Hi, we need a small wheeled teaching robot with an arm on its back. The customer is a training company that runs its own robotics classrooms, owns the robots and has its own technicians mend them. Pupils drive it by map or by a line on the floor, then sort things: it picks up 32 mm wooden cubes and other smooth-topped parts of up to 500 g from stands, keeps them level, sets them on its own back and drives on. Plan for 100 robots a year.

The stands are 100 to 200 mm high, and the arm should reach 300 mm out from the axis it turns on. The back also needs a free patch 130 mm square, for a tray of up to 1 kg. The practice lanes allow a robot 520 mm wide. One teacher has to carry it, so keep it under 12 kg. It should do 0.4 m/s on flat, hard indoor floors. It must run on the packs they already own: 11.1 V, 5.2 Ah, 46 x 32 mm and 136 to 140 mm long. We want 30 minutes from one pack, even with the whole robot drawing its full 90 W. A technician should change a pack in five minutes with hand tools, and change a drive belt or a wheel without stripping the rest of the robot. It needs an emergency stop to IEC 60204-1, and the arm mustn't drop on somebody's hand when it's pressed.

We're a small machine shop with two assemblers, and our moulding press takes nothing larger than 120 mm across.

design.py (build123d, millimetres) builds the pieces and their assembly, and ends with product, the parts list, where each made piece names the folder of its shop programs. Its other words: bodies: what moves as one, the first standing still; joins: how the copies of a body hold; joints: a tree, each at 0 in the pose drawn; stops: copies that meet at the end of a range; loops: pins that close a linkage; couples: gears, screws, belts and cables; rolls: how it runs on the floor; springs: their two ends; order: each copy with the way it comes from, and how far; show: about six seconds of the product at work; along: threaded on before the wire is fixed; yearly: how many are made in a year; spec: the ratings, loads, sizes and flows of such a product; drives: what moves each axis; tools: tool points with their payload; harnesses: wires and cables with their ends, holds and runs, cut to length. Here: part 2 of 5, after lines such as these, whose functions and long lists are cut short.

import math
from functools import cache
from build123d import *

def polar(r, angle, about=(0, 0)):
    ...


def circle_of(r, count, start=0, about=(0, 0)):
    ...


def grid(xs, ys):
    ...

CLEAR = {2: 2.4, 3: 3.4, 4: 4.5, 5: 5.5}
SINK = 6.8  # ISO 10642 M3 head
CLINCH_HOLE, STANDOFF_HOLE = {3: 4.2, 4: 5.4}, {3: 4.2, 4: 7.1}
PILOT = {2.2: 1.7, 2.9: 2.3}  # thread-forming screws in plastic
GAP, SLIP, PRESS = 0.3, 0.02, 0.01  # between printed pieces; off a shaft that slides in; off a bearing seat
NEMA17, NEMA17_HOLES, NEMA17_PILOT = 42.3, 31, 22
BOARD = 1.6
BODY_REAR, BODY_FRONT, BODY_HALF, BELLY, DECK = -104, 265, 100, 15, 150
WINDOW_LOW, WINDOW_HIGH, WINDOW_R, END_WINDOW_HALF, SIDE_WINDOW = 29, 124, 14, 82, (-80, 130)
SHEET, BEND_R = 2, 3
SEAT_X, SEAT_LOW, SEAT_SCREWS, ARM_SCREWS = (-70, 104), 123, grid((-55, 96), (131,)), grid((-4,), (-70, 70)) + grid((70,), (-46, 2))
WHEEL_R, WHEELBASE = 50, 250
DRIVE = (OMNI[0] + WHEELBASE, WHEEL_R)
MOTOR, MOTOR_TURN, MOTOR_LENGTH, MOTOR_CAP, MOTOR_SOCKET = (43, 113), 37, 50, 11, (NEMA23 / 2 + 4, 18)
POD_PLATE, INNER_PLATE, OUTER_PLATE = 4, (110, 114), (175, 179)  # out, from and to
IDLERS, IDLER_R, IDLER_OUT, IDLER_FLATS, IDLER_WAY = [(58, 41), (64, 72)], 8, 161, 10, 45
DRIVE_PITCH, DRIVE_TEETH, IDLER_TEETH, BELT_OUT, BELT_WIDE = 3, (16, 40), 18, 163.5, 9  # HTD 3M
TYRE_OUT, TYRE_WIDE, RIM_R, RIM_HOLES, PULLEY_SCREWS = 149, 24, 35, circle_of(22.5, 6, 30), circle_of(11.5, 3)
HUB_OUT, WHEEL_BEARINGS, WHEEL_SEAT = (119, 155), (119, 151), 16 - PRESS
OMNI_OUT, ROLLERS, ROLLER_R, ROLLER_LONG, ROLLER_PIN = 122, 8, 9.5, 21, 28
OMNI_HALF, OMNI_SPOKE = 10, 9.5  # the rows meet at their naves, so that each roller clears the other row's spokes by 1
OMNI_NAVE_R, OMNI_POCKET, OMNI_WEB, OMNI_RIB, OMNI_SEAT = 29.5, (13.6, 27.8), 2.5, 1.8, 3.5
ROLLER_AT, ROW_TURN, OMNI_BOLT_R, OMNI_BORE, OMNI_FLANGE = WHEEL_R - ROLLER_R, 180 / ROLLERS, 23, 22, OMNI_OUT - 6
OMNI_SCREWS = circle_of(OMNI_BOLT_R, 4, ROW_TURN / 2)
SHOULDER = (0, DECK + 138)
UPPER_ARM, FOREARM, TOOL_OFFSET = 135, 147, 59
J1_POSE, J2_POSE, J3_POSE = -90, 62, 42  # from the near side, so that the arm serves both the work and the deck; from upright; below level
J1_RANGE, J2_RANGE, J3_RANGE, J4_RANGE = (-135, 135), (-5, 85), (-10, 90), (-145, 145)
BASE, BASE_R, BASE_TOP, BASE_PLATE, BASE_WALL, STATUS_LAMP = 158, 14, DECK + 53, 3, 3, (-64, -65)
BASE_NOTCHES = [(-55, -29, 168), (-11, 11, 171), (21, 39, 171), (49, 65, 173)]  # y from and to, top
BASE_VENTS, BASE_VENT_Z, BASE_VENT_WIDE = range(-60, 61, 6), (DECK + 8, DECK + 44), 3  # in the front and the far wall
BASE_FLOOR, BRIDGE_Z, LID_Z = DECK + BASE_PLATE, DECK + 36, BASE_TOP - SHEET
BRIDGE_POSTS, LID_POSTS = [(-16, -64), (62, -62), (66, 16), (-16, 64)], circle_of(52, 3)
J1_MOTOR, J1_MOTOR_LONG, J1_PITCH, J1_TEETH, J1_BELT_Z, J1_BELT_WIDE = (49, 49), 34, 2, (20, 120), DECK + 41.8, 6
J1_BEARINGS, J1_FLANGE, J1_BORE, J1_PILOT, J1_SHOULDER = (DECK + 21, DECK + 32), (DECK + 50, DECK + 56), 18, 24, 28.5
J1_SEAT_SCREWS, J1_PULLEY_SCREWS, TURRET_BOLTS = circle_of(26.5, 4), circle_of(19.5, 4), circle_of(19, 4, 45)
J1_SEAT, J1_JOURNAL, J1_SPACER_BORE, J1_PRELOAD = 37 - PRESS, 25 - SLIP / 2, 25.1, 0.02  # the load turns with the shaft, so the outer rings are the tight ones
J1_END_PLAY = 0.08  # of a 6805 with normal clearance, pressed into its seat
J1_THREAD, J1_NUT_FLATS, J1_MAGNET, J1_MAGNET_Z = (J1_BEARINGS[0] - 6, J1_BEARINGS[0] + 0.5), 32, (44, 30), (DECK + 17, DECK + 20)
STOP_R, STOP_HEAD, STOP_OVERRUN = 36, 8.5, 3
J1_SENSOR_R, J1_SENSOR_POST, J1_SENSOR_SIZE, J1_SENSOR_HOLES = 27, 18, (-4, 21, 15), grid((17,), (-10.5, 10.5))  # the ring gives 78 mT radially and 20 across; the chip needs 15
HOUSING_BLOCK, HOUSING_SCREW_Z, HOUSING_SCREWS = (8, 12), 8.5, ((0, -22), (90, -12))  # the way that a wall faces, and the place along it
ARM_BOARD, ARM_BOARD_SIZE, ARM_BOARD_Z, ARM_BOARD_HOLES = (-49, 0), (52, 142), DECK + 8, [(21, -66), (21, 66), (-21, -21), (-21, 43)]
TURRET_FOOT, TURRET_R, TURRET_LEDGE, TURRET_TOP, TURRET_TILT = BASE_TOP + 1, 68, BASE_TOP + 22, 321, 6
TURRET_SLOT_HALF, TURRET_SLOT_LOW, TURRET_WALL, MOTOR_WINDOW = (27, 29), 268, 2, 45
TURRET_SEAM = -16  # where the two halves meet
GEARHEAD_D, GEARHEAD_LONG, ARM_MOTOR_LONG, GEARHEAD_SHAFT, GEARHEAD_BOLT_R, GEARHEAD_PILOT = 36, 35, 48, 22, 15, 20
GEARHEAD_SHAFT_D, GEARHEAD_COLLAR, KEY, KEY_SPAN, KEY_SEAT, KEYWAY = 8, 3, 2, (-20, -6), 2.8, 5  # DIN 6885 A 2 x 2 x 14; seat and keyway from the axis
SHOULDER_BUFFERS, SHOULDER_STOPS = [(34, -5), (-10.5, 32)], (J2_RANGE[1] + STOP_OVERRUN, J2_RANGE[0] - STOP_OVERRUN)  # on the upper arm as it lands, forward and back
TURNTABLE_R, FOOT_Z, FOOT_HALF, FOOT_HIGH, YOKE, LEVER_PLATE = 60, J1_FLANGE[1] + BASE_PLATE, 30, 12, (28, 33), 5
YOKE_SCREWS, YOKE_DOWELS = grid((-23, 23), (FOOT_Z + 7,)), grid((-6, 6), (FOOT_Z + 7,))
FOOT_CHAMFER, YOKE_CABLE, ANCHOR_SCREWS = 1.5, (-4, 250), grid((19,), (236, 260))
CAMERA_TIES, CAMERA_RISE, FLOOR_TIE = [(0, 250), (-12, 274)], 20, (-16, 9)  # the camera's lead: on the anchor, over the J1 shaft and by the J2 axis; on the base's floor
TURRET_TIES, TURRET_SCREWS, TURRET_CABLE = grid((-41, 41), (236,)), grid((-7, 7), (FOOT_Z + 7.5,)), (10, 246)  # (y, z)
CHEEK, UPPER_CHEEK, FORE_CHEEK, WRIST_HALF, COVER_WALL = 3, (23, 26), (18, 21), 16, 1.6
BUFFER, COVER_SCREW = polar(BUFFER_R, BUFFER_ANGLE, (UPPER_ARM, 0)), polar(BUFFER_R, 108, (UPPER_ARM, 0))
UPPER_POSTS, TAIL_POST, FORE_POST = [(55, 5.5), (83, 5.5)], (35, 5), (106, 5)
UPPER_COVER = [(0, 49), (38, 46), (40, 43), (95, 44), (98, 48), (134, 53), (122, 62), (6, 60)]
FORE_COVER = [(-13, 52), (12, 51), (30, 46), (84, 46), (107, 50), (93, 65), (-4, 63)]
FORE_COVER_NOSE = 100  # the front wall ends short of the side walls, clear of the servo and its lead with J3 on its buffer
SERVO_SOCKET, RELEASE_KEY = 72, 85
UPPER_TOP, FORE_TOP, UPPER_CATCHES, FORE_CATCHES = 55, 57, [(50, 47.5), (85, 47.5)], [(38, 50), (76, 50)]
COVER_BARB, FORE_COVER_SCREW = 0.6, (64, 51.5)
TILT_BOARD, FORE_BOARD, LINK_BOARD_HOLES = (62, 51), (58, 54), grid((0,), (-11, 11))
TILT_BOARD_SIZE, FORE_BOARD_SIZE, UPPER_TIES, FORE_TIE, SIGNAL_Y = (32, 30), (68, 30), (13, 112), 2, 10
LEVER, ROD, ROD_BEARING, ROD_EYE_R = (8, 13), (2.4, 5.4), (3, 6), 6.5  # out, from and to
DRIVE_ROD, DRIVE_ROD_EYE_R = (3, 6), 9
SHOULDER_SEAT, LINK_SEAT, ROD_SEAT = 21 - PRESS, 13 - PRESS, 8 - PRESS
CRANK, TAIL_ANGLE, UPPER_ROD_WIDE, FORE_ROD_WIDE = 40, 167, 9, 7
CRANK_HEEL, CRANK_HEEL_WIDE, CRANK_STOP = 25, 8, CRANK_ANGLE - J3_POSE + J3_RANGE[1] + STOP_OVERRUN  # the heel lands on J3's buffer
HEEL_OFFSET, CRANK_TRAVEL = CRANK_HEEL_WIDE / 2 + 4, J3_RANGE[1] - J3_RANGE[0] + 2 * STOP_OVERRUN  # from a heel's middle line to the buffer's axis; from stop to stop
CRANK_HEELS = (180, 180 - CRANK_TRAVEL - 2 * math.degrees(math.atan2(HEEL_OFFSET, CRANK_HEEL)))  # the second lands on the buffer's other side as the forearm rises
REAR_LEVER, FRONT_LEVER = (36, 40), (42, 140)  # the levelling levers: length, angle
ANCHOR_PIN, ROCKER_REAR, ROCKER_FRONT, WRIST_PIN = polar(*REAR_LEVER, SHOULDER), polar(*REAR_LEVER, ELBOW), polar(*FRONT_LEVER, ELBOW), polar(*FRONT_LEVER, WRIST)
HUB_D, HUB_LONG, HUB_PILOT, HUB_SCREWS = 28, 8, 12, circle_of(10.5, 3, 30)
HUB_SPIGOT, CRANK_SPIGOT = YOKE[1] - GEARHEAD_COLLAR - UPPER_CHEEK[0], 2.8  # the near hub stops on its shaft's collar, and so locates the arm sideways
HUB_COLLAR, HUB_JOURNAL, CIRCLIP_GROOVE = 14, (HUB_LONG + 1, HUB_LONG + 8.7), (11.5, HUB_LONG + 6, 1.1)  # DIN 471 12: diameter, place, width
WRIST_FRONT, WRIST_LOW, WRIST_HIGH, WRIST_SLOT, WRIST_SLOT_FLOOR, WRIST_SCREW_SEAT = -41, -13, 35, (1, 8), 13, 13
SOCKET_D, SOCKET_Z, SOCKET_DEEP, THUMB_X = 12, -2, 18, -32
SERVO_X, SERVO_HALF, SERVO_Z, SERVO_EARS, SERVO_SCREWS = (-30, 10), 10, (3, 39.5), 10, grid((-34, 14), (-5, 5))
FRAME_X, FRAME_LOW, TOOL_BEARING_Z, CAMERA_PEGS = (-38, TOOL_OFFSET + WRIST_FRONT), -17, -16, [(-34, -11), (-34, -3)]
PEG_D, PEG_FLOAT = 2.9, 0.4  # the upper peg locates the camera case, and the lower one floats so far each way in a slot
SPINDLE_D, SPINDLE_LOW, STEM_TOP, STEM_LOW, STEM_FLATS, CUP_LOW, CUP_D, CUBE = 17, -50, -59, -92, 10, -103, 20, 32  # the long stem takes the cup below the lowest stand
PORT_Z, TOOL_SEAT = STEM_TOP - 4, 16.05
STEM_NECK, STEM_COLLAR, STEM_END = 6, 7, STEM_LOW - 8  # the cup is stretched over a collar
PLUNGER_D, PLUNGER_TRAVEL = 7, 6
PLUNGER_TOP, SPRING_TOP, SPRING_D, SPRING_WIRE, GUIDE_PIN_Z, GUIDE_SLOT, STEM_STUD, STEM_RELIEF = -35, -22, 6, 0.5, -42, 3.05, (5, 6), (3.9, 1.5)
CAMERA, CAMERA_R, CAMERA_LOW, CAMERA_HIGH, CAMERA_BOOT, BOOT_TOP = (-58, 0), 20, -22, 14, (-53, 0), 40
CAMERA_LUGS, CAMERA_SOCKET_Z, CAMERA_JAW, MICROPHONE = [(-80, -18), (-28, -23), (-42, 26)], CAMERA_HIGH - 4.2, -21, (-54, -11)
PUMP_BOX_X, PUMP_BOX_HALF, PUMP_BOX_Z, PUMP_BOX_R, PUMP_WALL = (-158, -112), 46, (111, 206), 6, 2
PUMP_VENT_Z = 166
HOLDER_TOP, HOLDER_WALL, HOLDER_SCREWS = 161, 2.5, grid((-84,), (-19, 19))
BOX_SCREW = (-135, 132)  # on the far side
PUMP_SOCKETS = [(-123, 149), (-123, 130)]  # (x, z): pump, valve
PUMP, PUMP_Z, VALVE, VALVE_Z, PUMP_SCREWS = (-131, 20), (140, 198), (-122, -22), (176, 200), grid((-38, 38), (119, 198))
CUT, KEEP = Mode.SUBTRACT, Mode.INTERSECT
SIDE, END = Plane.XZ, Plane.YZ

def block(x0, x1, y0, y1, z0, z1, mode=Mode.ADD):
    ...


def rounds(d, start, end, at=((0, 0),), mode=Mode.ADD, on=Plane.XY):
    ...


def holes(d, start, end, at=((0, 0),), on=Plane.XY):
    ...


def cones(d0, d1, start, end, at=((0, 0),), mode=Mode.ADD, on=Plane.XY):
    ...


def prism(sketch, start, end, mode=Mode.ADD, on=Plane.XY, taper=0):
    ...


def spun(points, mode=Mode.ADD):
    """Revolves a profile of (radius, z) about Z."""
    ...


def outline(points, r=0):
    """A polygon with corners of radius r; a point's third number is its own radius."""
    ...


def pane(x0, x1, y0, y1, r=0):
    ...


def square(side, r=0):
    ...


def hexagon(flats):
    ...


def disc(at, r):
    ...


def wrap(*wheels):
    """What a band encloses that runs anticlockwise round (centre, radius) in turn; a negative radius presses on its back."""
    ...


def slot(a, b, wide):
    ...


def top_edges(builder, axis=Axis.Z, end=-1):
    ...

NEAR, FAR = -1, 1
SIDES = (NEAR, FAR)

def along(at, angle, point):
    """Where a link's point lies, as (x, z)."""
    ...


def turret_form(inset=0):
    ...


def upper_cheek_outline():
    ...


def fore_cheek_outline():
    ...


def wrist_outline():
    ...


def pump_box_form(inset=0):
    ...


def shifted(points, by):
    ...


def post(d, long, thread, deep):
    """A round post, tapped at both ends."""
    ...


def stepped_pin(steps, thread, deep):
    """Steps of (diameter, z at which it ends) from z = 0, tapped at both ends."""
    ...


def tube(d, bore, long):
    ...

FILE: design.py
def wheel_bore(inner_face):
    """Seats for two 688 bearings."""
    holes(14, inner_face, OUTER_PLATE[0])
    holes(WHEEL_SEAT, inner_face, WHEEL_BEARINGS[0] + 5)
    holes(WHEEL_SEAT, WHEEL_BEARINGS[1], WHEEL_BEARINGS[1] + 5)
    cones(16.6, WHEEL_SEAT, inner_face, inner_face + 0.3, mode=CUT)
    cones(WHEEL_SEAT, 16.6, HUB_OUT[1] - 0.3, HUB_OUT[1], mode=CUT)


def make_drive_rim():
    inner, outer = TYRE_OUT - TYRE_WIDE / 2, TYRE_OUT + TYRE_WIDE / 2
    with BuildPart() as p:
        spun([(0, HUB_OUT[0]), (11, HUB_OUT[0]), (11, inner), (RIM_R, inner), (RIM_R, outer), (RIM_R - 3, outer), (RIM_R - 4, HUB_OUT[1]), (0, HUB_OUT[1])])
        wheel_bore(HUB_OUT[0])
        holes(15, inner, outer, RIM_HOLES)
        holes(3, HUB_OUT[1] - 8, HUB_OUT[1], PULLEY_SCREWS)
    return p.part


def make_tyre():
    half = TYRE_WIDE / 2
    with BuildPart() as p:
        with BuildSketch(SIDE):
            with BuildLine():
                crown = ThreePointArc((WHEEL_R - half, -half), (WHEEL_R, 0), (WHEEL_R - half, half))
                Polyline(crown @ 1, (RIM_R, half), (RIM_R, -half), crown @ 0)
            make_face()
        revolve(axis=Axis.Z)
    return p.part


def make_omni_hub():
    with BuildPart() as p:
        rounds(2 * OMNI_BOLT_R + 8, OMNI_FLANGE, OMNI_OUT)
        rounds(OMNI_BORE - 0.1, *HUB_OUT)
        chamfer(top_edges(p), 0.5)
        wheel_bore(OMNI_FLANGE)
        holes(3, OMNI_FLANGE, OMNI_OUT, OMNI_SCREWS)
    return p.part


def omni_star():
    root, half, reach = ROLLER_AT - ROLLER_R - 0.7, ROLLER_LONG / 2 + 0.5, WHEEL_R + 2
    return outline([along((0, 0), ROW_TURN * (2 * k + 1), corner) for k in range(ROLLERS) for corner in ((reach, half), (root, half), (root, -half), (reach, -half))])


@cache
def omni_blank():
    with BuildPart() as p:
        prism(omni_star(), 0, OMNI_SPOKE, taper=1)
        spun([(0, 0), (WHEEL_R - 1.3, 0), (WHEEL_R - 1.33, 1.6), (WHEEL_R - 1.8, 4), (WHEEL_R - 4.5, 7.8), (ROLLER_AT, OMNI_SPOKE), (0, OMNI_SPOKE)], KEEP)
        cones(2 * OMNI_NAVE_R, 2 * OMNI_NAVE_R - 0.4, OMNI_SPOKE, OMNI_HALF)
    return p.part


def pin_seats():
    with BuildPart() as p:
        with PolarLocations(ROLLER_AT, ROLLERS, ROW_TURN):
            Box(3.05, ROLLER_PIN + 0.4, 3.05)
    return p.part


def omni_pocket(floor):
    """Between two of the nave's ribs."""
    corners = [(r, r * math.tan(math.radians(ROW_TURN / 2)) - OMNI_RIB / 2) for r in OMNI_POCKET]
    with BuildPart() as p:
        prism(outline(corners + [(r, -half) for r, half in corners[::-1]], 1), floor, OMNI_HALF, taper=-1)
    return p.part


def make_omni_half():
    bolts = OMNI_SCREWS + [(x, -y) for x, y in OMNI_SCREWS]
    pockets = [omni_pocket(floor) for floor in (OMNI_SEAT, OMNI_WEB, OMNI_WEB, OMNI_SEAT)]  # the screws' heads lie in the shallow ones
    with BuildPart() as p:
        add(omni_blank())
        cones(OMNI_BORE, OMNI_BORE + 0.3, 0, OMNI_HALF, mode=CUT)
        for k, pocket in enumerate(pockets):
            with PolarLocations(0, len(OMNI_SCREWS), (k + 0.5) * ROW_TURN):
                add(pocket, mode=CUT)
        cones(3.2, 3.35, 0, OMNI_SEAT, bolts, CUT)
        for k in range(ROLLERS):
            prism(outline([along((0, 0), 2 * k * ROW_TURN, corner) for corner in ((37, 0.7), (43.5, 3.4), (43.5, -3.4), (37, -0.7))]), 3.5, OMNI_HALF, CUT, taper=-1.5)
        add(pin_seats(), mode=CUT)
    return p.part


def roller_core_form(mode=Mode.ADD):
    half = ROLLER_LONG / 2 + 0.2
    spun([(0, -half), (3.8, -half), (4, 0), (3.8, half), (0, half)], mode)


def make_roller_core():
    half = ROLLER_LONG / 2 + 0.2
    with BuildPart() as p:
        roller_core_form()
        cones(3.6, 3.2, -half, half, mode=CUT)
    return p.part


def make_roller():
    half = ROLLER_LONG / 2
    end_r = math.sqrt(WHEEL_R**2 - half**2) - ROLLER_AT
    with BuildPart() as p:
        with BuildSketch(SIDE):
            with BuildLine():
                barrel = ThreePointArc((end_r, -half), (ROLLER_R, 0), (end_r, half))
                Polyline(barrel @ 1, (0, half), (0, -half), barrel @ 0)
            make_face()
        revolve(axis=Axis.Z)
        chamfer(top_edges(p) + top_edges(p, end=0), 0.7)
        roller_core_form(CUT)
    return p.part


# ================================================================ Arm: base
def countersinks(face, way, at):
    """For M3, in the face at that height that looks that way."""
    deep = (SINK - CLEAR[3]) / 2
    cones(*((CLEAR[3], SINK, face - deep, face) if way > 0 else (SINK, CLEAR[3], face, face + deep)), at, CUT)


def base_outline(inset=0):
    return square(BASE - 2 * inset, BASE_R - inset)


NEMA17_SCREWS = grid(*[(-NEMA17_HOLES / 2, NEMA17_HOLES / 2)] * 2)
J1_MOTOR_SCREWS = shifted(NEMA17_SCREWS, J1_MOTOR)
J1_SENSOR_SCREWS = [(-y, J1_SENSOR_R + x) for x, y in J1_SENSOR_HOLES]
HOUSING_BLOCKS = [polar(aside, way + 90, polar((BASE - HOUSING_BLOCK[0]) / 2 - BASE_WALL, way)) for way, aside in HOUSING_SCREWS]


def make_base_floor():
    with BuildPart() as p:
        prism(base_outline(2), 0, BASE_PLATE)
        holes(CLEAR[4], 0, BASE_PLATE, ARM_SCREWS)
        holes(CLEAR[3], 0, BASE_PLATE, BRIDGE_POSTS + HOUSING_BLOCKS)
        countersinks(0, -1, BRIDGE_POSTS + HOUSING_BLOCKS)
        holes(STANDOFF_HOLE[3], 0, BASE_PLATE, shifted(ARM_BOARD_HOLES, ARM_BOARD))
        prism(pane(-34, 30, -20, 14, 10), 0, BASE_PLATE, CUT)  # room for the cables to turn up into the shaft
        block(-BASE / 2, 0, -9, 9, 0, BASE_PLATE, CUT)  # hose and camera lead pass under the board
        prism(Pos(*FLOOR_TIE) * pane(-5.5, 5.5, -5.5, 8, 1.5), 0, BASE_PLATE)
        prism(Pos(*J1_MOTOR) * square(NEMA17 + 3.7, 6), 0, BASE_PLATE, CUT)
        for window in ((4, 50, -62, -38), (-6, 18, 32, 58), (-68, -24, -58, -38), (-62, -24, 38, 58)):
            prism(pane(*window, 6), 0, BASE_PLATE, CUT)
    return p.part


def make_base_housing():
    """With its two screws out, it lifts over the lid and bares board, belt and the arm's screws."""
    with BuildPart() as p:
        prism(base_outline(), DECK + GAP, BASE_TOP)
        chamfer(top_edges(p) + top_edges(p, end=0), 0.6)
        prism(base_outline(BASE_WALL), DECK, BASE_TOP, CUT)
        prism(base_outline(2 - GAP), DECK, BASE_FLOOR, CUT)
        for y0, y1, top in BASE_NOTCHES:
            prism(pane(y0, y1, DECK - 5, top, 2), -BASE / 2, -BASE / 2 + 4, CUT, END)
        for way, aside in HOUSING_SCREWS:
            wall, through = END.rotated((0, 0, way)), (BASE / 2 - BASE_WALL, BASE / 2)
            holes(CLEAR[3], *through, [(aside, BASE_FLOOR + HOUSING_SCREW_Z)], wall)
            for u in BASE_VENTS:
                if abs(u - aside) > HOUSING_BLOCK[0] / 2 + BASE_VENT_WIDE:
                    prism(slot(*grid((u,), BASE_VENT_Z), BASE_VENT_WIDE), *through, CUT, wall)
    return p.part


def make_base_lid():
    half_angle = 180 - J1_RANGE[1] - STOP_OVERRUN - math.degrees(math.asin(STOP_HEAD / 2 / STOP_R))
    with BuildPart() as p:
        prism(base_outline(BASE_WALL + GAP), 0, SHEET)
        with BuildSketch() as opening:  # what is left of the ring stops a screw head under the turntable
            Circle(STOP_R + 5.5)
            add(outline([(0, 0), polar(70, -J1_POSE - half_angle), polar(70, half_angle - J1_POSE)]), mode=CUT)
            Circle(STOP_R - 5)
        prism(opening.sketch, 0, SHEET, CUT)
        holes(CLEAR[3], 0, SHEET, LID_POSTS)
        holes(3.2, 0, SHEET, [STATUS_LAMP])
    return p.part


def make_bridge():
    with BuildPart() as p:
        prism(outline([(-22, -71), (69, -69), (72, 72), (-22, 71), (-35, 50), (-35, -50)], 8), 0, BASE_PLATE)
        holes(45.2, 0, BASE_PLATE)
        holes(CLEAR[3], 0, BASE_PLATE, BRIDGE_POSTS + J1_SEAT_SCREWS)
        countersinks(BASE_PLATE, 1, J1_SEAT_SCREWS)
        holes(3, 0, BASE_PLATE, LID_POSTS + J1_SENSOR_SCREWS)
        for at, wide in [(J1_MOTOR, NEMA17_PILOT + 0.4), *((at, CLEAR[3]) for at in J1_MOTOR_SCREWS)]:  # NEMA 17 face, slotted to tension the belt
            prism(slot(polar(-2, 45, at), polar(1, 45, at), wide), 0, BASE_PLATE, CUT)
        holes(30, 0, BASE_PLATE, [(36, -42), (0, -48)])  # warm air rises through these
    return p.part


def make_bridge_post():
    return post(8, BRIDGE_Z - BASE_FLOOR, 3, 7)


def make_j1_seat():
    low, high = J1_BEARINGS[0], J1_BEARINGS[1] + 7
    with BuildPart() as p:
        rounds(45, low, high)
        chamfer(p.edges().filter_by(GeomType.CIRCLE), 0.5)
        rounds(60, BRIDGE_Z - 5, BRIDGE_Z)
        holes(34, low, high)
        for z in J1_BEARINGS:  # 6805 bearings
            holes(J1_SEAT, z, z + 7)
        cones(38, J1_SEAT, low, low + 0.5, mode=CUT)
        cones(J1_SEAT, 38, high - 0.5, high, mode=CUT)
        holes(3, low, high, J1_SEAT_SCREWS)
    return p.part


def make_j1_shaft():
    with BuildPart() as p:
        rounds(J1_JOURNAL, J1_THREAD[0], J1_FLANGE[0])
        rounds(J1_SHOULDER, J1_BEARINGS[1] + 7, J1_FLANGE[0])
        rounds(50, *J1_FLANGE)
        rounds(J1_PILOT - 2 * SLIP, J1_FLANGE[1], FOOT_Z + 4)
        holes(J1_BORE, J1_THREAD[0], FOOT_Z + 4)
        chamfer(p.faces().sort_by(Axis.Z)[0].edges() + p.faces().sort_by(Axis.Z)[-1].edges(), 1)
        holes(3, *J1_FLANGE, J1_PULLEY_SCREWS)
        holes(4, *J1_FLANGE, TURRET_BOLTS)
    return p.part


def make_j1_spacer():
    """The locknut clamps the inner rings on it; it is shorter than the seat's land by the bearings' end play and their preload."""
    return tube(J1_SHOULDER, J1_SPACER_BORE, J1_BEARINGS[1] - J1_BEARINGS[0] - 7 - J1_END_PLAY - J1_PRELOAD)


def make_j1_locknut():
    """It carries the angle sensor's ring magnet."""
    with BuildPart() as p:
        prism(hexagon(J1_NUT_FLATS), J1_THREAD[0], J1_MAGNET_Z[0])
        rounds(J1_MAGNET[1] - 0.1, *J1_MAGNET_Z)
        rounds(J1_SHOULDER, J1_MAGNET_Z[1], J1_BEARINGS[0])
        holes(25, *J1_THREAD)
    return p.part


def make_cable_sleeve():
    """Lines the J1 shaft, so that cables and hose slide on rounded nylon."""
    bore, outside, mouth = J1_BORE / 2 - 1.3, J1_BORE / 2 - 0.1, J1_PILOT / 2 - 0.15
    low, seat, top = J1_THREAD[0] - 1, FOOT_Z + 4, FOOT_Z + FOOT_HIGH + 1
    with BuildPart() as p:
        spun([(bore, low, 1), (outside, low), (outside, seat), (mouth, seat), (mouth, top), (bore + 3.4, top, 1), (bore, top - 4.2, 12)])
    return p.part


# ================================================================ Arm: turret
def make_turntable():
    with BuildPart() as p:
        rounds(2 * TURNTABLE_R, 0, BASE_PLATE)
        holes(J1_PILOT + 0.2, 0, BASE_PLATE)
        holes(CLEAR[4], 0, BASE_PLATE, TURRET_BOLTS)
        holes(CLEAR[5], 0, BASE_PLATE, [(-STOP_R, 0)])
        holes(18, 0, BASE_PLATE, circle_of(47, 6, 30))  # a key reaches the lid's screws through these
    return p.part


def yoke_foot_outline():
    return pane(-FOOT_HALF, FOOT_HALF, -YOKE[0], YOKE[0], 1)


def make_yoke_foot():
    top = FOOT_Z + FOOT_HIGH
    with BuildPart() as p:
        prism(yoke_foot_outline(), FOOT_Z, top)
        holes(J1_PILOT, FOOT_Z, top)
        cones(J1_PILOT, J1_PILOT + 2 * FOOT_CHAMFER, top - FOOT_CHAMFER, top, mode=CUT)
        holes(CLEAR[4], FOOT_Z, top, TURRET_BOLTS)
        for side in SIDES:
            holes(4, side * YOKE[0], side * (YOKE[0] - 9), YOKE_SCREWS, SIDE)
            holes(3, side * YOKE[0], side * (YOKE[0] - 7), YOKE_DOWELS, SIDE)
        cones(0, 2.8, YOKE[0] - 7.8, YOKE[0] - 7, YOKE_DOWELS, CUT, SIDE)
        cones(2.8, 0, 7 - YOKE[0], 7.8 - YOKE[0], YOKE_DOWELS, CUT, SIDE)
        holes(3, FOOT_HALF - 7, FOOT_HALF, TURRET_SCREWS, END)
    return p.part


GEARHEAD_SCREWS = circle_of(GEARHEAD_BOLT_R, 4, 45 - TURRET_TILT, SHOULDER)
YOKE_BUFFERS = [along(SHOULDER, 90 + stop, at) for stop, at in zip(SHOULDER_STOPS, SHOULDER_BUFFERS)]
CRANK_BUFFER = along(SHOULDER, CRANK_STOP, (-CRANK_HEEL, HEEL_OFFSET))


def yoke_cheek(side):
    with BuildPart() as p:
        prism(wrap(((3 - FOOT_HALF, FOOT_Z + 3.5), 3), ((FOOT_HALF - 3, FOOT_Z + 3.5), 3), (SHOULDER, 25)), 0, LEVER_PLATE)
        for at in YOKE_BUFFERS:
            prism(wrap((at, 4.5), (SHOULDER, 16)), 0, LEVER_PLATE)
        holes(GEARHEAD_PILOT, 0, LEVER_PLATE, [SHOULDER])
        holes(CLEAR[3], 0, LEVER_PLATE, [*YOKE_BUFFERS, *GEARHEAD_SCREWS] + (ANCHOR_SCREWS if side == NEAR else [CRANK_BUFFER]))
        countersinks(0 if side == NEAR else LEVER_PLATE, side, GEARHEAD_SCREWS)
        if side == NEAR:
            countersinks(LEVER_PLATE, 1, ANCHOR_SCREWS)  # the cones locate the anchor, which sets the tool upright
        holes(CLEAR[4], 0, LEVER_PLATE, YOKE_SCREWS)
        holes(3.05, 0, LEVER_PLATE, YOKE_DOWELS)
        holes(24, 0, LEVER_PLATE, [YOKE_CABLE])
    return p.part


def make_near_yoke_cheek():
    return yoke_cheek(NEAR)


def make_far_yoke_cheek():
    return yoke_cheek(FAR)


@cache
def turret_shell():
    with BuildPart() as room:
        add(turret_form(TURRET_WALL))
        split(bisect_by=Plane.XY.offset(FOOT_Z + 2), keep=Keep.TOP)
        holes(9.6, TURRET_SEAM - 12, TURRET_R, TURRET_TIES, END)
        for y, z in TURRET_TIES:
            block(TURRET_SEAM - 12, TURRET_SEAM + 12, y, math.copysign(TURRET_R, y), z - 1, z + 1, CUT)
        holes(9.6, FOOT_HALF, TURRET_R, TURRET_SCREWS, END)
    with BuildPart() as p:
        add(turret_form())
        add(room.part, mode=CUT)
        holes(2 * TURNTABLE_R - 2.5, TURRET_FOOT, FOOT_Z + 2)
        holes(2 * (TURNTABLE_R + GAP), J1_FLANGE[1] - GAP, FOOT_Z)  # a groove for the turntable's rim
        with BuildSketch() as window:
            with Locations(SHOULDER):
                RectangleRounded(MOTOR_WINDOW, MOTOR_WINDOW + 2, 3, rotation=-TURRET_TILT)
        for side in SIDES:
            prism(window.sketch, side * 50 - 15, side * 50 + 15, CUT, SIDE)
    return p.part


def make_turret_front():
    with BuildPart() as p:
        add(turret_shell())
        split(bisect_by=END.offset(TURRET_SEAM), keep=Keep.BOTTOM)
        prism(pane(-TURRET_SLOT_HALF[0], TURRET_SLOT_HALF[0], TURRET_SLOT_LOW, TURRET_TOP + 20, 6), -TURRET_R, 0, CUT, END)
        holes(PILOT[2.9], TURRET_SEAM - 9, TURRET_SEAM, TURRET_TIES, END)
    return p.part


def make_turret_back():
    y, z = TURRET_CABLE
    with BuildPart() as p:
        add(turret_shell())
        split(bisect_by=END.offset(TURRET_SEAM), keep=Keep.TOP)
        prism(pane(-TURRET_SLOT_HALF[1], TURRET_SLOT_HALF[1], TURRET_SLOT_LOW, TURRET_TOP + 20, 6), TURRET_SEAM, TURRET_R, CUT, END)
        prism(pane(y - 11, y + 11, z - 8, TURRET_TOP, 6), FOOT_HALF, TURRET_R, CUT, END)  # the cables' way out
        block(TURRET_SEAM, 0, -TURNTABLE_R - GAP, TURNTABLE_R + GAP, J1_FLANGE[1] - GAP, FOOT_Z, CUT)
        for at, seat in ((TURRET_TIES, TURRET_SEAM), (TURRET_SCREWS, FOOT_HALF)):
            holes(CLEAR[3], seat, TURRET_R, at, END)
            holes(6.6, seat + 2.5, TURRET_R, at, END)
    return p.part


# ================================================================ Arm: links
def keyed_hub(spigot, journal=False):
    with BuildPart() as p:
        rounds(HUB_D, 0, HUB_LONG)
        rounds(HUB_PILOT - SLIP, -spigot, HUB_JOURNAL[1] if journal else 0)
        holes(GEARHEAD_SHAFT_D, -spigot, HUB_JOURNAL[1])
        chamfer(p.faces().sort_by(Axis.Z)[0].edges(), 0.3)
        if journal:
            d, z, wide = CIRCLIP_GROOVE
            rounds(HUB_COLLAR, HUB_LONG, HUB_JOURNAL[0])
            holes(GEARHEAD_SHAFT_D, HUB_LONG, HUB_JOURNAL[0])
            chamfer(p.faces().sort_by(Axis.Z)[-1].edges(), 0.3)
            spun([(d / 2, z), (HUB_PILOT, z), (HUB_PILOT, z + wide), (d / 2, z + wide)], CUT)
        block(-KEY / 2, KEY / 2, 0, KEYWAY, -spigot, HUB_JOURNAL[1], CUT)
        holes(3, 0, HUB_LONG, HUB_SCREWS)
        holes(4, -HUB_D / 2, 0, [(0, HUB_LONG / 2)], SIDE)  # set screw on the key
    return p.part


def make_hub():
    return keyed_hub(HUB_SPIGOT)


def make_crank_hub():
    """Its journal runs in the far cheek's bearing, where a circlip holds it."""
    return keyed_hub(CRANK_SPIGOT, journal=True)


def upper_cheek(side):
    sunk = UPPER_POSTS + (HUB_SCREWS if side == NEAR else [])
    with BuildPart() as p:
        prism(upper_cheek_outline(), 0, CHEEK)
        holes(HUB_PILOT if side == NEAR else SHOULDER_SEAT, 0, CHEEK)  # the hub, or an F6801 bearing
        holes(LINK_SEAT, 0, CHEEK, [(UPPER_ARM, 0)])  # F695 bearing
        holes(CLEAR[3], 0, CHEEK, [BUFFER, COVER_SCREW, *sunk])
        countersinks(0 if side == NEAR else CHEEK, side, sunk)
    return p.part


def make_near_upper_cheek():
    return upper_cheek(NEAR)


def make_far_upper_cheek():
    return upper_cheek(FAR)


def make_forearm_cheek():
    with BuildPart() as p:
        prism(fore_cheek_outline(), 0, CHEEK)
        holes(5, 0, CHEEK, [(0, 0), (FOREARM, 0)])
        holes(CLEAR[3], 0, CHEEK, [TAIL_POST, FORE_POST])
        holes(3, 0, CHEEK, [FORE_COVER_SCREW])
    return p.part


def make_upper_post():
    return post(8, 2 * UPPER_CHEEK[0], 3, 7)


def make_forearm_post():
    return post(7, 2 * FORE_CHEEK[0], 3, 7)


def make_tail_post():
    return stepped_pin([(7, FORE_CHEEK[0] + LEVER[0]), (5 - SLIP, 2 * FORE_CHEEK[0] - 0.2)], 3, 7)


def make_elbow_pin():
    half = UPPER_CHEEK[1] - 0.2
    return stepped_pin([(5 - SLIP, half - LEVER[1] + 3), (7, half + LEVER[0]), (5 - SLIP, 2 * half)], 3, 7)


def make_wrist_pin():
    return post(5 - SLIP, 2 * FORE_CHEEK[1] - 0.4, 3, 7)


def make_wrist_spacer():
    """The pin's screws clamp both inner rings on it."""
    return tube(7, 5.1, 2 * (WRIST_HALF - 3))


def make_crank():
    with BuildPart() as p:
        prism(wrap(((0, 0), 15), ((CRANK, 0), ROD_EYE_R)), 0, LEVER_PLATE)
        for angle in CRANK_HEELS:
            prism(slot((0, 0), polar(CRANK_HEEL + 1, angle), CRANK_HEEL_WIDE), 0, LEVER_PLATE)
        holes(HUB_PILOT, 0, LEVER_PLATE)
        holes(CLEAR[3], 0, LEVER_PLATE, HUB_SCREWS)
        countersinks(0, -1, HUB_SCREWS)
        holes(5, 0, LEVER_PLATE, [(CRANK, 0)])
    return p.part


def make_tail_lever():
    with BuildPart() as p:
        prism(wrap(((0, 0), 8), (TAIL_POST, 5.5), (polar(CRANK, TAIL_ANGLE), ROD_EYE_R)), 0, LEVER_PLATE)
        holes(5, 0, LEVER_PLATE, [(0, 0), TAIL_POST, polar(CRANK, TAIL_ANGLE)])
    return p.part


def make_rocker():
    with BuildPart() as p:
        prism(wrap(((0, 0), 10), (polar(*REAR_LEVER), 5.5), (polar(*FRONT_LEVER), 5.5)), 0, LEVER_PLATE)
        holes(LINK_SEAT, 0, LEVER_PLATE)  # F695 bearing
        holes(3, 0, LEVER_PLATE, [polar(*REAR_LEVER), polar(*FRONT_LEVER)])
        prism(slot((-11, 19), (9, 18), 10), 0, LEVER_PLATE, CUT)
    return p.part


def make_anchor():
    with BuildPart() as p:
        prism(wrap((ANCHOR_SCREWS[0], 6), (ANCHOR_PIN, 5.5), (ANCHOR_SCREWS[1], 6)), 0, LEVER_PLATE)
        for at in CAMERA_TIES:
            prism(wrap((at, 6.8), (ANCHOR_SCREWS[1], 5)), 0, LEVER_PLATE)
        holes(3, 0, LEVER_PLATE, [ANCHOR_PIN, *ANCHOR_SCREWS])
    return p.part


def rod(long, wide, eye_r=ROD_EYE_R, seat=ROD_SEAT):
    with BuildPart() as p:
        with BuildSketch() as s:
            add([pane(0, long, -wide / 2, wide / 2), disc((0, 0), eye_r), disc((long, 0), eye_r)])
            fillet([v for v in s.vertices() if abs(v.Y) > 1], 6)
        prism(s.sketch, 0, CHEEK)
        holes(seat, 0, CHEEK, [(0, 0), (long, 0)])
    return p.part


def make_drive_rod():
    return rod(UPPER_ARM, UPPER_ROD_WIDE, DRIVE_ROD_EYE_R, LINK_SEAT)  # F695 bearings: 430 N static, against 280 N at peak torque


def make_upper_rod():
    return rod(UPPER_ARM, UPPER_ROD_WIDE)  # MF84 bearings


def make_forearm_rod():
    return rod(FOREARM, FORE_ROD_WIDE)

def link_cover(profile, cheek, cheek_top, catches, board, ties):
    """A hood that clips over both cheeks and carries a board."""
    inside, (front, crown_front, crown_rear), rear = cheek[1] + 0.1, profile[-3:], profile[0]
    with BuildPart() as room:
        prism(outline([(rear[0] + 2, 30), (front[0] - 2.4, 30), (front[0] - 2.4, front[1]), (crown_front[0] - 0.7, crown_front[1] - COVER_WALL),
                       (crown_rear[0] + 0.9, crown_rear[1] - COVER_WALL), (rear[0] + 2, rear[1])]), -inside, inside)
        fillet(room.faces().sort_by(Axis.Y)[-1].edges().sort_by(SortBy.LENGTH)[-2:], 4 - COVER_WALL)
    with BuildPart() as p:
        prism(outline(profile), -inside - COVER_WALL, inside + COVER_WALL)
        fillet(p.faces().sort_by(Axis.Y)[-1].edges().sort_by(SortBy.LENGTH)[-2:], 4)
        add(room.part, mode=CUT)
        for side in SIDES:
            for u in (rear[0], front[0]):
                block(u - 8, u + 8, 30, cheek_top - 2.5, side * (cheek[0] - GAP), side * inside, CUT)
            for u in (rear[0] + 22, front[0] - 24):
                block(u - 1, u + 1, cheek_top, cheek_top + 3, side * (cheek[0] - 1), side * (inside + 0.5))
            for u, v in catches:
                prism(outline([(v + 1.4, side * (inside + 0.5)), (v + 1.4, side * (cheek[1] - COVER_BARB)), (v + 0.8, side * (cheek[1] - COVER_BARB)), (v - 1.3, side * inside), (v - 1.3, side * (inside + 0.5))]), u - 3, u + 3, on=END)
            u, v = catches[0]
            block(u + 7, u + 19, v - 6, v - 1, side * inside, side * (inside + 0.6), CUT)  # a nail's notch
        for u in ties:  # bridges for the signal cable's ties
            block(u - 3.5, u + 3.5, board[1] + 4.5, crown_rear[1] + (u - crown_rear[0]) / 60 - 0.6, SIGNAL_Y - 2, SIGNAL_Y + 2)
            block(u - 1.8, u + 1.8, board[1] + 5.7, board[1] + 7.3, SIGNAL_Y - 2, SIGNAL_Y + 2, CUT)
        bosses = shifted(LINK_BOARD_HOLES, (board[0], 0))
        rounds(5.5, -board[1] - BOARD, -crown_rear[1], bosses, on=SIDE)
        holes(PILOT[2.2], -board[1] - BOARD, -board[1] - BOARD - 6, bosses, SIDE)
    return p.part


def make_upper_cover():
    u, v = COVER_SCREW
    with BuildPart() as p:
        add(link_cover(UPPER_COVER, UPPER_CHEEK, UPPER_TOP, UPPER_CATCHES, TILT_BOARD, UPPER_TIES))
        for side in SIDES:
            prism(outline([(u - 4, v - 4, 3), (u + 4, v - 4, 3), (u + 2, 53), (u - 4, 61), (u - 10, 61)]), side * (UPPER_CHEEK[0] - 2.5) - 2.5, side * (UPPER_CHEEK[0] - 2.5) + 2.5)
        holes(4, -UPPER_CHEEK[0], UPPER_CHEEK[0], [COVER_SCREW])
        for end in (UPPER_COVER[0][0], UPPER_COVER[-3][0] - 3):  # notches for the signal cable and the drive rod's eyes
            block(end - 9, end + 9, 30, 58, DRIVE_ROD[0] - 1.5, SIGNAL_Y + 5, CUT)
    return p.part


def make_forearm_cover():
    with BuildPart() as p:
        add(link_cover(FORE_COVER, FORE_CHEEK, FORE_TOP, FORE_CATCHES, FORE_BOARD, [FORE_TIE]))
        block(FORE_COVER_NOSE, FOREARM, 30, 70, -FORE_CHEEK[1] - 0.1, FORE_CHEEK[1] + 0.1, CUT)
        block(SERVO_SOCKET - 4, SERVO_SOCKET + 4, FORE_TOP, 70, -6, 6, CUT)
        holes(5, -70, -FORE_TOP, [(RELEASE_KEY, 0)], SIDE)
        rounds(8, FORE_CHEEK[1], FORE_CHEEK[1] + 1, [FORE_COVER_SCREW])  # a screw on the far side takes the cables' pull
        holes(CLEAR[3], FORE_CHEEK[1], UPPER_CHEEK[1], [FORE_COVER_SCREW])
        block(FORE_COVER[0][0] - 1, FORE_COVER[-1][0], 30, 61, SIGNAL_Y - 5, SIGNAL_Y + 5, CUT)
    return p.part


def make_wrist_bracket():
    pin = polar(*FRONT_LEVER)
    with BuildPart() as p:
        prism(wrist_outline(), -WRIST_HALF, WRIST_HALF)
        holes(LINK_SEAT, -WRIST_HALF, WRIST_HALF)  # F695 bearings
        block(WRIST_FRONT, 20, WRIST_SLOT_FLOOR, WRIST_HIGH, *WRIST_SLOT, CUT)  # the rod's eye floats in it; the rocker locates the rod
        holes(4, WRIST_SLOT[1], WRIST_HALF, [pin])
        holes(7.5, WRIST_SCREW_SEAT, WRIST_HALF, [pin])
        holes(3, WRIST_SLOT[0] - 8, WRIST_SLOT[0], [pin])
        holes(SOCKET_D, WRIST_FRONT, WRIST_FRONT + SOCKET_DEEP, [(SOCKET_Z, 0)], END)
        cones(SOCKET_D - 0.3, 0, WRIST_FRONT + SOCKET_DEEP, WRIST_FRONT + SOCKET_DEEP + 3.5, [(SOCKET_Z, 0)], CUT, END)
        holes(4, -SOCKET_Z, -WRIST_LOW, [(THUMB_X, 0)], SIDE)
    return p.part


# ================================================================ Tool
def make_tool_frame():
    with BuildPart() as p:
        block(*FRAME_X, -SERVO_HALF, SERVO_HALF, FRAME_LOW, SERVO_EARS)
        prism(pane(SERVO_X[0] - GAP, SERVO_X[1] + GAP, FRAME_LOW + 5, SERVO_Z[1], 1), -SERVO_HALF, SERVO_HALF, CUT, SIDE)
        rounds(23, FRAME_LOW, TOOL_BEARING_Z + 5)
        holes(13.5, FRAME_LOW, 0)
        holes(TOOL_SEAT, TOOL_BEARING_Z, 0)  # 688 bearing, bonded on its shoulder
        rounds(SOCKET_D - 0.2, FRAME_X[1], FRAME_X[1] + SOCKET_DEEP - 2, [(0, SOCKET_Z)], on=END)
        chamfer(top_edges(p, Axis.X), 0.6)
        block(TOOL_OFFSET + THUMB_X - 3, TOOL_OFFSET + THUMB_X + 3, -SERVO_HALF, SERVO_HALF, SOCKET_Z - SOCKET_D, SOCKET_Z - 4, CUT)  # a flat for the thumb screw
        holes(PILOT[2.2], SERVO_EARS - 8.5, SERVO_EARS, SERVO_SCREWS)
        holes(PEG_D + GAP, -SERVO_HALF, SERVO_HALF, CAMERA_PEGS[1:], SIDE)
        prism(Pos(*CAMERA_PEGS[0]) * slot((0, -PEG_FLOAT), (0, PEG_FLOAT), PEG_D + GAP), -SERVO_HALF, SERVO_HALF, CUT, SIDE)
    return p.part


def boot_section(inset=0):
    """A USB-C plug's moulding, 12 x 6.5."""
    return Pos(*CAMERA_BOOT) * slot((-2.75, 0), (2.75, 0), 6.5 - 2 * inset)


@cache
def camera_case():
    with BuildPart() as p:
        rounds(2 * CAMERA_R, CAMERA_LOW, CAMERA_HIGH, [CAMERA])
        fillet(top_edges(p), 6)
        fillet(top_edges(p, end=0), 1.5)
        prism(pane(FRAME_X[0] - 6, FRAME_X[0] + 9, CAMERA_LOW + 1, 21, 2), -SERVO_HALF - 2.5, SERVO_HALF + 2.5, on=SIDE)
        prism(pane(FRAME_X[0], CAMERA_JAW, FRAME_LOW - 3, FRAME_LOW + 8, 1), -SERVO_HALF - 2.5, SERVO_HALF + 2.5, on=SIDE)
        for lug, root in zip(CAMERA_LUGS, ((-74, -17), (-33, -20), (-42, 19))):
            prism(slot(lug, root, 7.5), -5, 3, on=SIDE)
        block(FRAME_X[0] - 0.1, 0, -SERVO_HALF, SERVO_HALF, FRAME_LOW - GAP, SERVO_Z[1], CUT)
        holes(2 * CAMERA_R - 4, CAMERA_LOW + 2, CAMERA_HIGH - 4, [CAMERA])
        holes(15, CAMERA_LOW, 0, [CAMERA])
        holes(1.5, 0, CAMERA_R, [MICROPHONE], SIDE)
        prism(boot_section(-GAP), 0, BOOT_TOP, CUT)
        for side in SIDES:
            rounds(PEG_D, side * (SERVO_HALF - 3), side * SERVO_HALF, CAMERA_PEGS, on=SIDE)
        holes(CLEAR[2], 0, 3, CAMERA_LUGS, SIDE)
        holes(4.8, 2, CAMERA_R, CAMERA_LUGS, SIDE)
        holes(PILOT[2.2], -5, 0, CAMERA_LUGS, SIDE)
    return p.part


def make_near_camera_case():
    with BuildPart() as p:
        add(camera_case())
        split(bisect_by=SIDE, keep=Keep.TOP)
    return p.part


def make_far_camera_case():
    with BuildPart() as p:
        add(camera_case())
        split(bisect_by=SIDE, keep=Keep.BOTTOM)
    return p.part


def make_spindle():
    with BuildPart() as p:
        rounds(SPINDLE_D, SPINDLE_LOW, FRAME_LOW - 0.7)
        chamfer(p.edges().filter_by(GeomType.CIRCLE), 0.7)
        rounds(10, SPINDLE_LOW, TOOL_BEARING_Z)
        rounds(8 - SLIP, SPINDLE_LOW, -4)
        chamfer(top_edges(p), 0.3)
        holes(PLUNGER_D, SPINDLE_LOW, SPRING_TOP)
        cones(PLUNGER_D + 0.6, PLUNGER_D, SPINDLE_LOW, SPINDLE_LOW + 0.3, mode=CUT)
        prism(guide_slot(), -SPINDLE_D / 2, 0, CUT, SIDE)
    return p.part


def guide_slot():
    """On the far side; the plunger's pin takes J4's torque in it and stops at its ends"""
    return slot((0, GUIDE_PIN_Z), (0, GUIDE_PIN_Z + PLUNGER_TRAVEL), GUIDE_SLOT)


def make_plunger():
    with BuildPart() as p:
        rounds(PLUNGER_D - 2 * SLIP, STEM_TOP, PLUNGER_TOP)
        chamfer(top_edges(p), 0.3)
        holes(STEM_STUD[0], STEM_TOP, STEM_TOP + 8)
        holes(3 - PRESS, -PLUNGER_D, PLUNGER_D, [(0, GUIDE_PIN_Z)], SIDE)
    return p.part


def make_plunger_spring():
    return tube(SPRING_D, SPRING_D - 2 * SPRING_WIRE, SPRING_TOP - PLUNGER_TOP)


def make_air_stem():
    (d, long), (root, wide) = STEM_STUD, STEM_RELIEF
    with BuildPart() as p:
        prism(hexagon(STEM_FLATS), STEM_LOW, STEM_TOP)
        rounds(root, STEM_TOP, STEM_TOP + wide)
        rounds(d, STEM_TOP + wide, STEM_TOP + long)
        rounds(5, STEM_END, STEM_LOW)
        rounds(STEM_COLLAR, STEM_END, STEM_LOW - STEM_NECK)
        chamfer(top_edges(p), 0.5)
        chamfer(top_edges(p, end=0), 1)
        holes(2.5, STEM_END, PORT_Z + 1)
        holes(3, -STEM_FLATS / 2, STEM_FLATS / 2, [(0, PORT_Z)], SIDE)
    return p.part


def make_suction_cup():
    r = CUP_D / 2
    with BuildPart() as p:
        spun([(2.4, STEM_LOW), (5, STEM_LOW), (5.6, STEM_LOW - 6.5), (r, CUP_LOW + 0.6), (r, CUP_LOW), (r - 1, CUP_LOW),
              (STEM_COLLAR / 2 + 0.1, STEM_END - 0.4), (STEM_COLLAR / 2, STEM_LOW - STEM_NECK), (2.4, STEM_LOW - STEM_NECK)])
    return p.part


# ================================================================ Pump box
def pump_lid_outline(inset=0):
    return pane(inset + 3 - PUMP_BOX_HALF, PUMP_BOX_HALF - 3 - inset, PUMP_BOX_Z[0] + 3 + inset, PUMP_BOX_Z[1] - 3 - inset, 4 - inset)


AIR_OUTLET = (VALVE[1], VALVE_Z[1] - 5)


def make_pump_case():
    face, back = PUMP_BOX_X
    with BuildPart() as p:
        add(pump_box_form())
        add(pump_box_form(PUMP_WALL), mode=CUT)
        prism(pump_lid_outline(), face, face + 3, CUT, END)
        for z in (PUMP_Z[0] + 8, PUMP_Z[1] - 14):  # saddles for the pump
            block(PUMP[0], back - 1, PUMP[1] - 16, PUMP[1] + 16, z, z + 3)
        holes(27.2, *PUMP_Z, [PUMP])
        rounds(9, back - 5, back - 1, PUMP_SCREWS, on=END)
        holes(CLEAR[3], back - 5, back, PUMP_SCREWS, END)
        holes(6.2, back - 2.8, back, PUMP_SCREWS, END)
        holes(7, back - 3, back, [AIR_OUTLET], END)
        rounds(8, 1 - PUMP_BOX_HALF, 9 - PUMP_BOX_HALF, [BOX_SCREW], on=SIDE)
        holes(PILOT[2.9], -PUMP_BOX_HALF, 9 - PUMP_BOX_HALF, [BOX_SCREW], SIDE)
        for x, z in PUMP_SOCKETS:
            block(x - 3.6, x + 3.6, -PUMP_BOX_HALF, 3 - PUMP_BOX_HALF, z - 5.1, z + 5.1, CUT)
        prism(Pos(PUMP_SOCKETS[0][0], PUMP_VENT_Z) * slot((-3.5, 0), (3.5, 0), 2), PUMP_BOX_HALF - 3, PUMP_BOX_HALF, CUT, SIDE)  # the pump's air leaves here
    return p.part


def make_pump_lid():
    face, back = PUMP_BOX_X
    with BuildPart() as p:
        prism(pump_lid_outline(GAP), face, face + PUMP_WALL, on=END)
        rounds(7, face + 1, back - 5, PUMP_SCREWS, on=END)
        holes(PILOT[2.9], back - 14, back - 5, PUMP_SCREWS, END)
        for z in (PUMP_Z[0] + 8, PUMP_Z[1] - 14):
            block(face + 1, PUMP[0] - 8, PUMP[1] - 9, PUMP[1] + 9, z, z + 3)
        holes(27.2, *PUMP_Z, [PUMP])
    return p.part


def holder_section(wall=0):
    half, low, r = PUMP_BOX_HALF + GAP + wall, PUMP_BOX_Z[0] - wall, PUMP_BOX_R + wall
    return outline([(-half, HOLDER_TOP), (-half, low, r), (half, low, r), (half, HOLDER_TOP)])


def make_pump_holder():
    x0, x1, half, low = PUMP_BOX_X[0] - GAP, PUMP_BOX_X[1] + GAP, PUMP_BOX_HALF + GAP, PUMP_BOX_Z[0]
    with BuildPart() as p:
        prism(holder_section(HOLDER_WALL), x0 - HOLDER_WALL, BODY_REAR, on=END)
        fillet([e for e in top_edges(p, Axis.X, 0) if e.center().Z < HOLDER_TOP - 1], 2)
        prism(holder_section(), x0, x1, CUT, END)
        prism(holder_section(), x1 + HOLDER_WALL, BODY_REAR, CUT, END)
        prism(outline([(-43, low + 5), (43, low + 5), (43, HOLDER_TOP + 5), (-43, HOLDER_TOP + 5), (-43, 153), (-25, 153), (-25, 129), (-43, 129)], 2), x0 - HOLDER_WALL, x0, CUT, END)
        x = PUMP_SOCKETS[0][0]
        prism(pane(x - 6, x + 6, PUMP_SOCKETS[1][1] - 8, HOLDER_TOP + 5, 2), half, half + HOLDER_WALL, CUT, SIDE)
        rounds(8, -half - 1, -PUMP_BOX_HALF, [BOX_SCREW], on=SIDE)
        holes(CLEAR[3], -half - HOLDER_WALL, -PUMP_BOX_HALF, [BOX_SCREW], SIDE)
        # The tongue lies on the deck, and two ribs bear on the body's end
        prism(pane(x1 + 1, -BASE / 2 - 0.5, -26, 26, 1), DECK, DECK + 3)
        holes(CLEAR[3], DECK, DECK + 3, HOLDER_SCREWS)
        for _, y in HOLDER_SCREWS:
            block(x1 + 1, BODY_REAR, y - 1.5, y + 1.5, WINDOW_HIGH + 1, DECK)
    return p.part


# ================================================================ Bought parts
HEADS = {  # the head's outline above the bearing face, in diameters
    "ISO7380": [(0.95, 0), (0.95, 0.08), (0.86, 0.22), (0.66, 0.42), (0.42, 0.55)],
    "flanged": [(1.15, 0), (1.15, 0.2), (0.86, 0.22), (0.66, 0.42), (0.42, 0.55)],
    "ISO4762": [(0.75, 0), (0.75, 0.9), (0.67, 1)],  # and 0.5 mm
    "TAPPING": [(0.95, 0), (0.95, 0.48), (0.62, 0.83)],
    "ISO10642": [(1.12, 0)],
}


@cache
def screw(kind, d, long):
    head = [(r * d + (0.5 if kind == "ISO4762" else 0), z * d) for r, z in HEADS[kind]]
    top = head[-1][1]
    tip = [(0.1 * d, -long), (d / 2, 0.8 * d - long)] if kind == "TAPPING" else [(0.38 * d, -long), (d / 2, 0.12 * d - long)]
    with BuildPart() as p:
        spun([(0, -long), *tip, (d / 2, -0.62 * d if kind == "ISO10642" else 0), *head, (0, top)])
        if kind == "TAPPING":
            for a, b in ((0.45 * d, 0.1 * d), (0.1 * d, 0.45 * d)):
                block(-a, a, -b, b, top - 0.45 * d, top, CUT)
        else:
            prism(hexagon(0.65 * d), top - 0.38 * d, top, CUT)
    return p.part


@cache
def set_screw(d, long):
    with BuildPart() as p:
        rounds(d, -long, 0)
        chamfer(top_edges(p, end=0), 0.12 * d)
        prism(hexagon(d / 2), -d / 2, 0, CUT)
    return p.part


@cache
def shoulder_screw(d, shoulder):
    with BuildPart() as p:
        rounds(2 * d - 1, 0, 2.2)
        chamfer(top_edges(p), 0.6)
        rounds(1.3 * d, -0.3, 0)
        rounds(d - SLIP, -0.3 - shoulder, 0)
        rounds(d - 1, -1.3 - d - shoulder, 0)
        prism(hexagon(d / 2), 0.8, 2.2, CUT)
    return p.part


def circlip():
    d, z, _ = CIRCLIP_GROOVE
    lugs = grid((-2.4, 2.4), (-7.2,))
    with BuildPart() as p:
        rounds(d + 3.6, z, z + 1)
        rounds(3.6, z, z + 1, lugs)
        holes(d, z, z + 1)
        holes(1.7, z, z + 1, lugs)
        block(-0.7, 0.7, -d, 0, z, z + 1, CUT)
    return p.part


def thumb_screw():
    with BuildPart() as p:
        rounds(11, 0, 12)
        chamfer(p.edges().filter_by(GeomType.CIRCLE), 0.6)
        holes(1, 0, 12, circle_of(5.7, 18))
        rounds(4, -10, 0)
    return p.part


@cache
def sleeve(d, bore, start, end):
    with BuildPart() as p:
        rounds(d, start, end)
        if bore:
            holes(bore, start, end)
    return p.part


@cache
def clinch_nut(d):
    with BuildPart() as p:
        rounds({3: 6.3, 4: 7.9}[d], 0, d / 2)
        rounds(CLINCH_HOLE[d], -0.9, 0)
        holes(d, -1, d)
    return p.part


@cache
def hex_piece(flats, long, bore, stud=0):
    """A nut or a spacer; with a stud, it is tapped from the other end only."""
    with BuildPart() as p:
        prism(hexagon(flats), 0, long)
        holes(bore, long - 8 if stud else 0, long)
        if stud:
            rounds(bore, -stud, 0)
    return p.part


@cache
def hex_screw(d, long):
    flats, high = {3: (5.5, 2), 4: (7, 2.8), 5: (8, 3.5)}[d]
    with BuildPart() as p:
        prism(hexagon(flats), 0, high)
        rounds(d, -long, 0)
        chamfer(top_edges(p, end=0), 0.12 * d)
    return p.part


def stop_nut():
    with BuildPart() as p:
        prism(hexagon(8), 0, 4.7)
        cones(7.5, 6.4, 4.7, 6.2)
        holes(5, 0, 6.2)
    return p.part


def housing_block():
    side, high = HOUSING_BLOCK
    with BuildPart() as p:
        prism(square(side), 0, high)
        chamfer(top_edges(p), 0.5)
        holes(3, 0, high)
        holes(3, -side, side, [(0, HOUSING_SCREW_Z)], END)
    return p.part


BEARINGS = {  # bore, inner ring, outside, width, flange, flange width
    "688": (8, 10.6, 16, 5, 0, 0), "6805": (25, 28.8, 37, 7, 0, 0),
    "F6801": (12, 14.8, 21, 5, 23, 1), "F695": (5, 7.6, 13, 4, 15, 1), "MF84": (4, 5.6, 8, 3, 9.2, 0.6),
}


@cache
def inner_ring(name):
    bore, ring, _, wide, flange, _ = BEARINGS[name]
    with BuildPart() as p:
        rounds(ring, 0, wide)
        if flange:
            rounds(ring + 1.2, wide / 2 - 0.5, wide / 2 + 0.5)
        holes(bore, 0, wide)
    return p.part


@cache
def outer_ring(name):
    _, ring, outside, wide, flange, flange_wide = BEARINGS[name]
    with BuildPart() as p:
        rounds(outside, 0, wide)
        if flange:
            rounds(flange, 0, flange_wide)
            holes(ring + 1.24, wide / 2 - 0.52, wide / 2 + 0.52)
        holes(ring + 0.1, 0, wide)
        for z in (0, wide - 0.3):
            holes((ring + outside) / 2, z, z + 0.3)
    return p.part


def tip_r(teeth, pitch):
    return teeth * pitch / (2 * math.pi) - 0.127 * pitch


def toothed(teeth, pitch, start, end):
    """Cuts the grooves into a pulley's blank."""
    r = tip_r(teeth, pitch)
    groove = outline([(r - 0.38 * pitch, -0.16 * pitch), (r + 0.1, -0.32 * pitch), (r + 0.1, 0.32 * pitch), (r - 0.38 * pitch, 0.16 * pitch)])
    prism(Sketch([Rot(0, 0, 360 * k / teeth) * groove.face() for k in range(teeth)]), start, end, CUT)


def belt(wheels, back, wide):
    """wheels as for wrap()."""
    with BuildPart() as p:
        prism(wrap(*[(at, r + back if r > 0 else r) for at, r in wheels]), 0, wide)
        prism(wrap(*[(at, r if r > 0 else r - back) for at, r in wheels]), 0, wide, CUT)
    return p.part


def drive_belt():
    return belt([(MOTOR, tip_r(DRIVE_TEETH[0], DRIVE_PITCH)), (IDLERS[0], tip_r(IDLER_TEETH, DRIVE_PITCH)), (DRIVE, tip_r(DRIVE_TEETH[1], DRIVE_PITCH)), (IDLERS[1], -IDLER_R)], 1.2, BELT_WIDE)
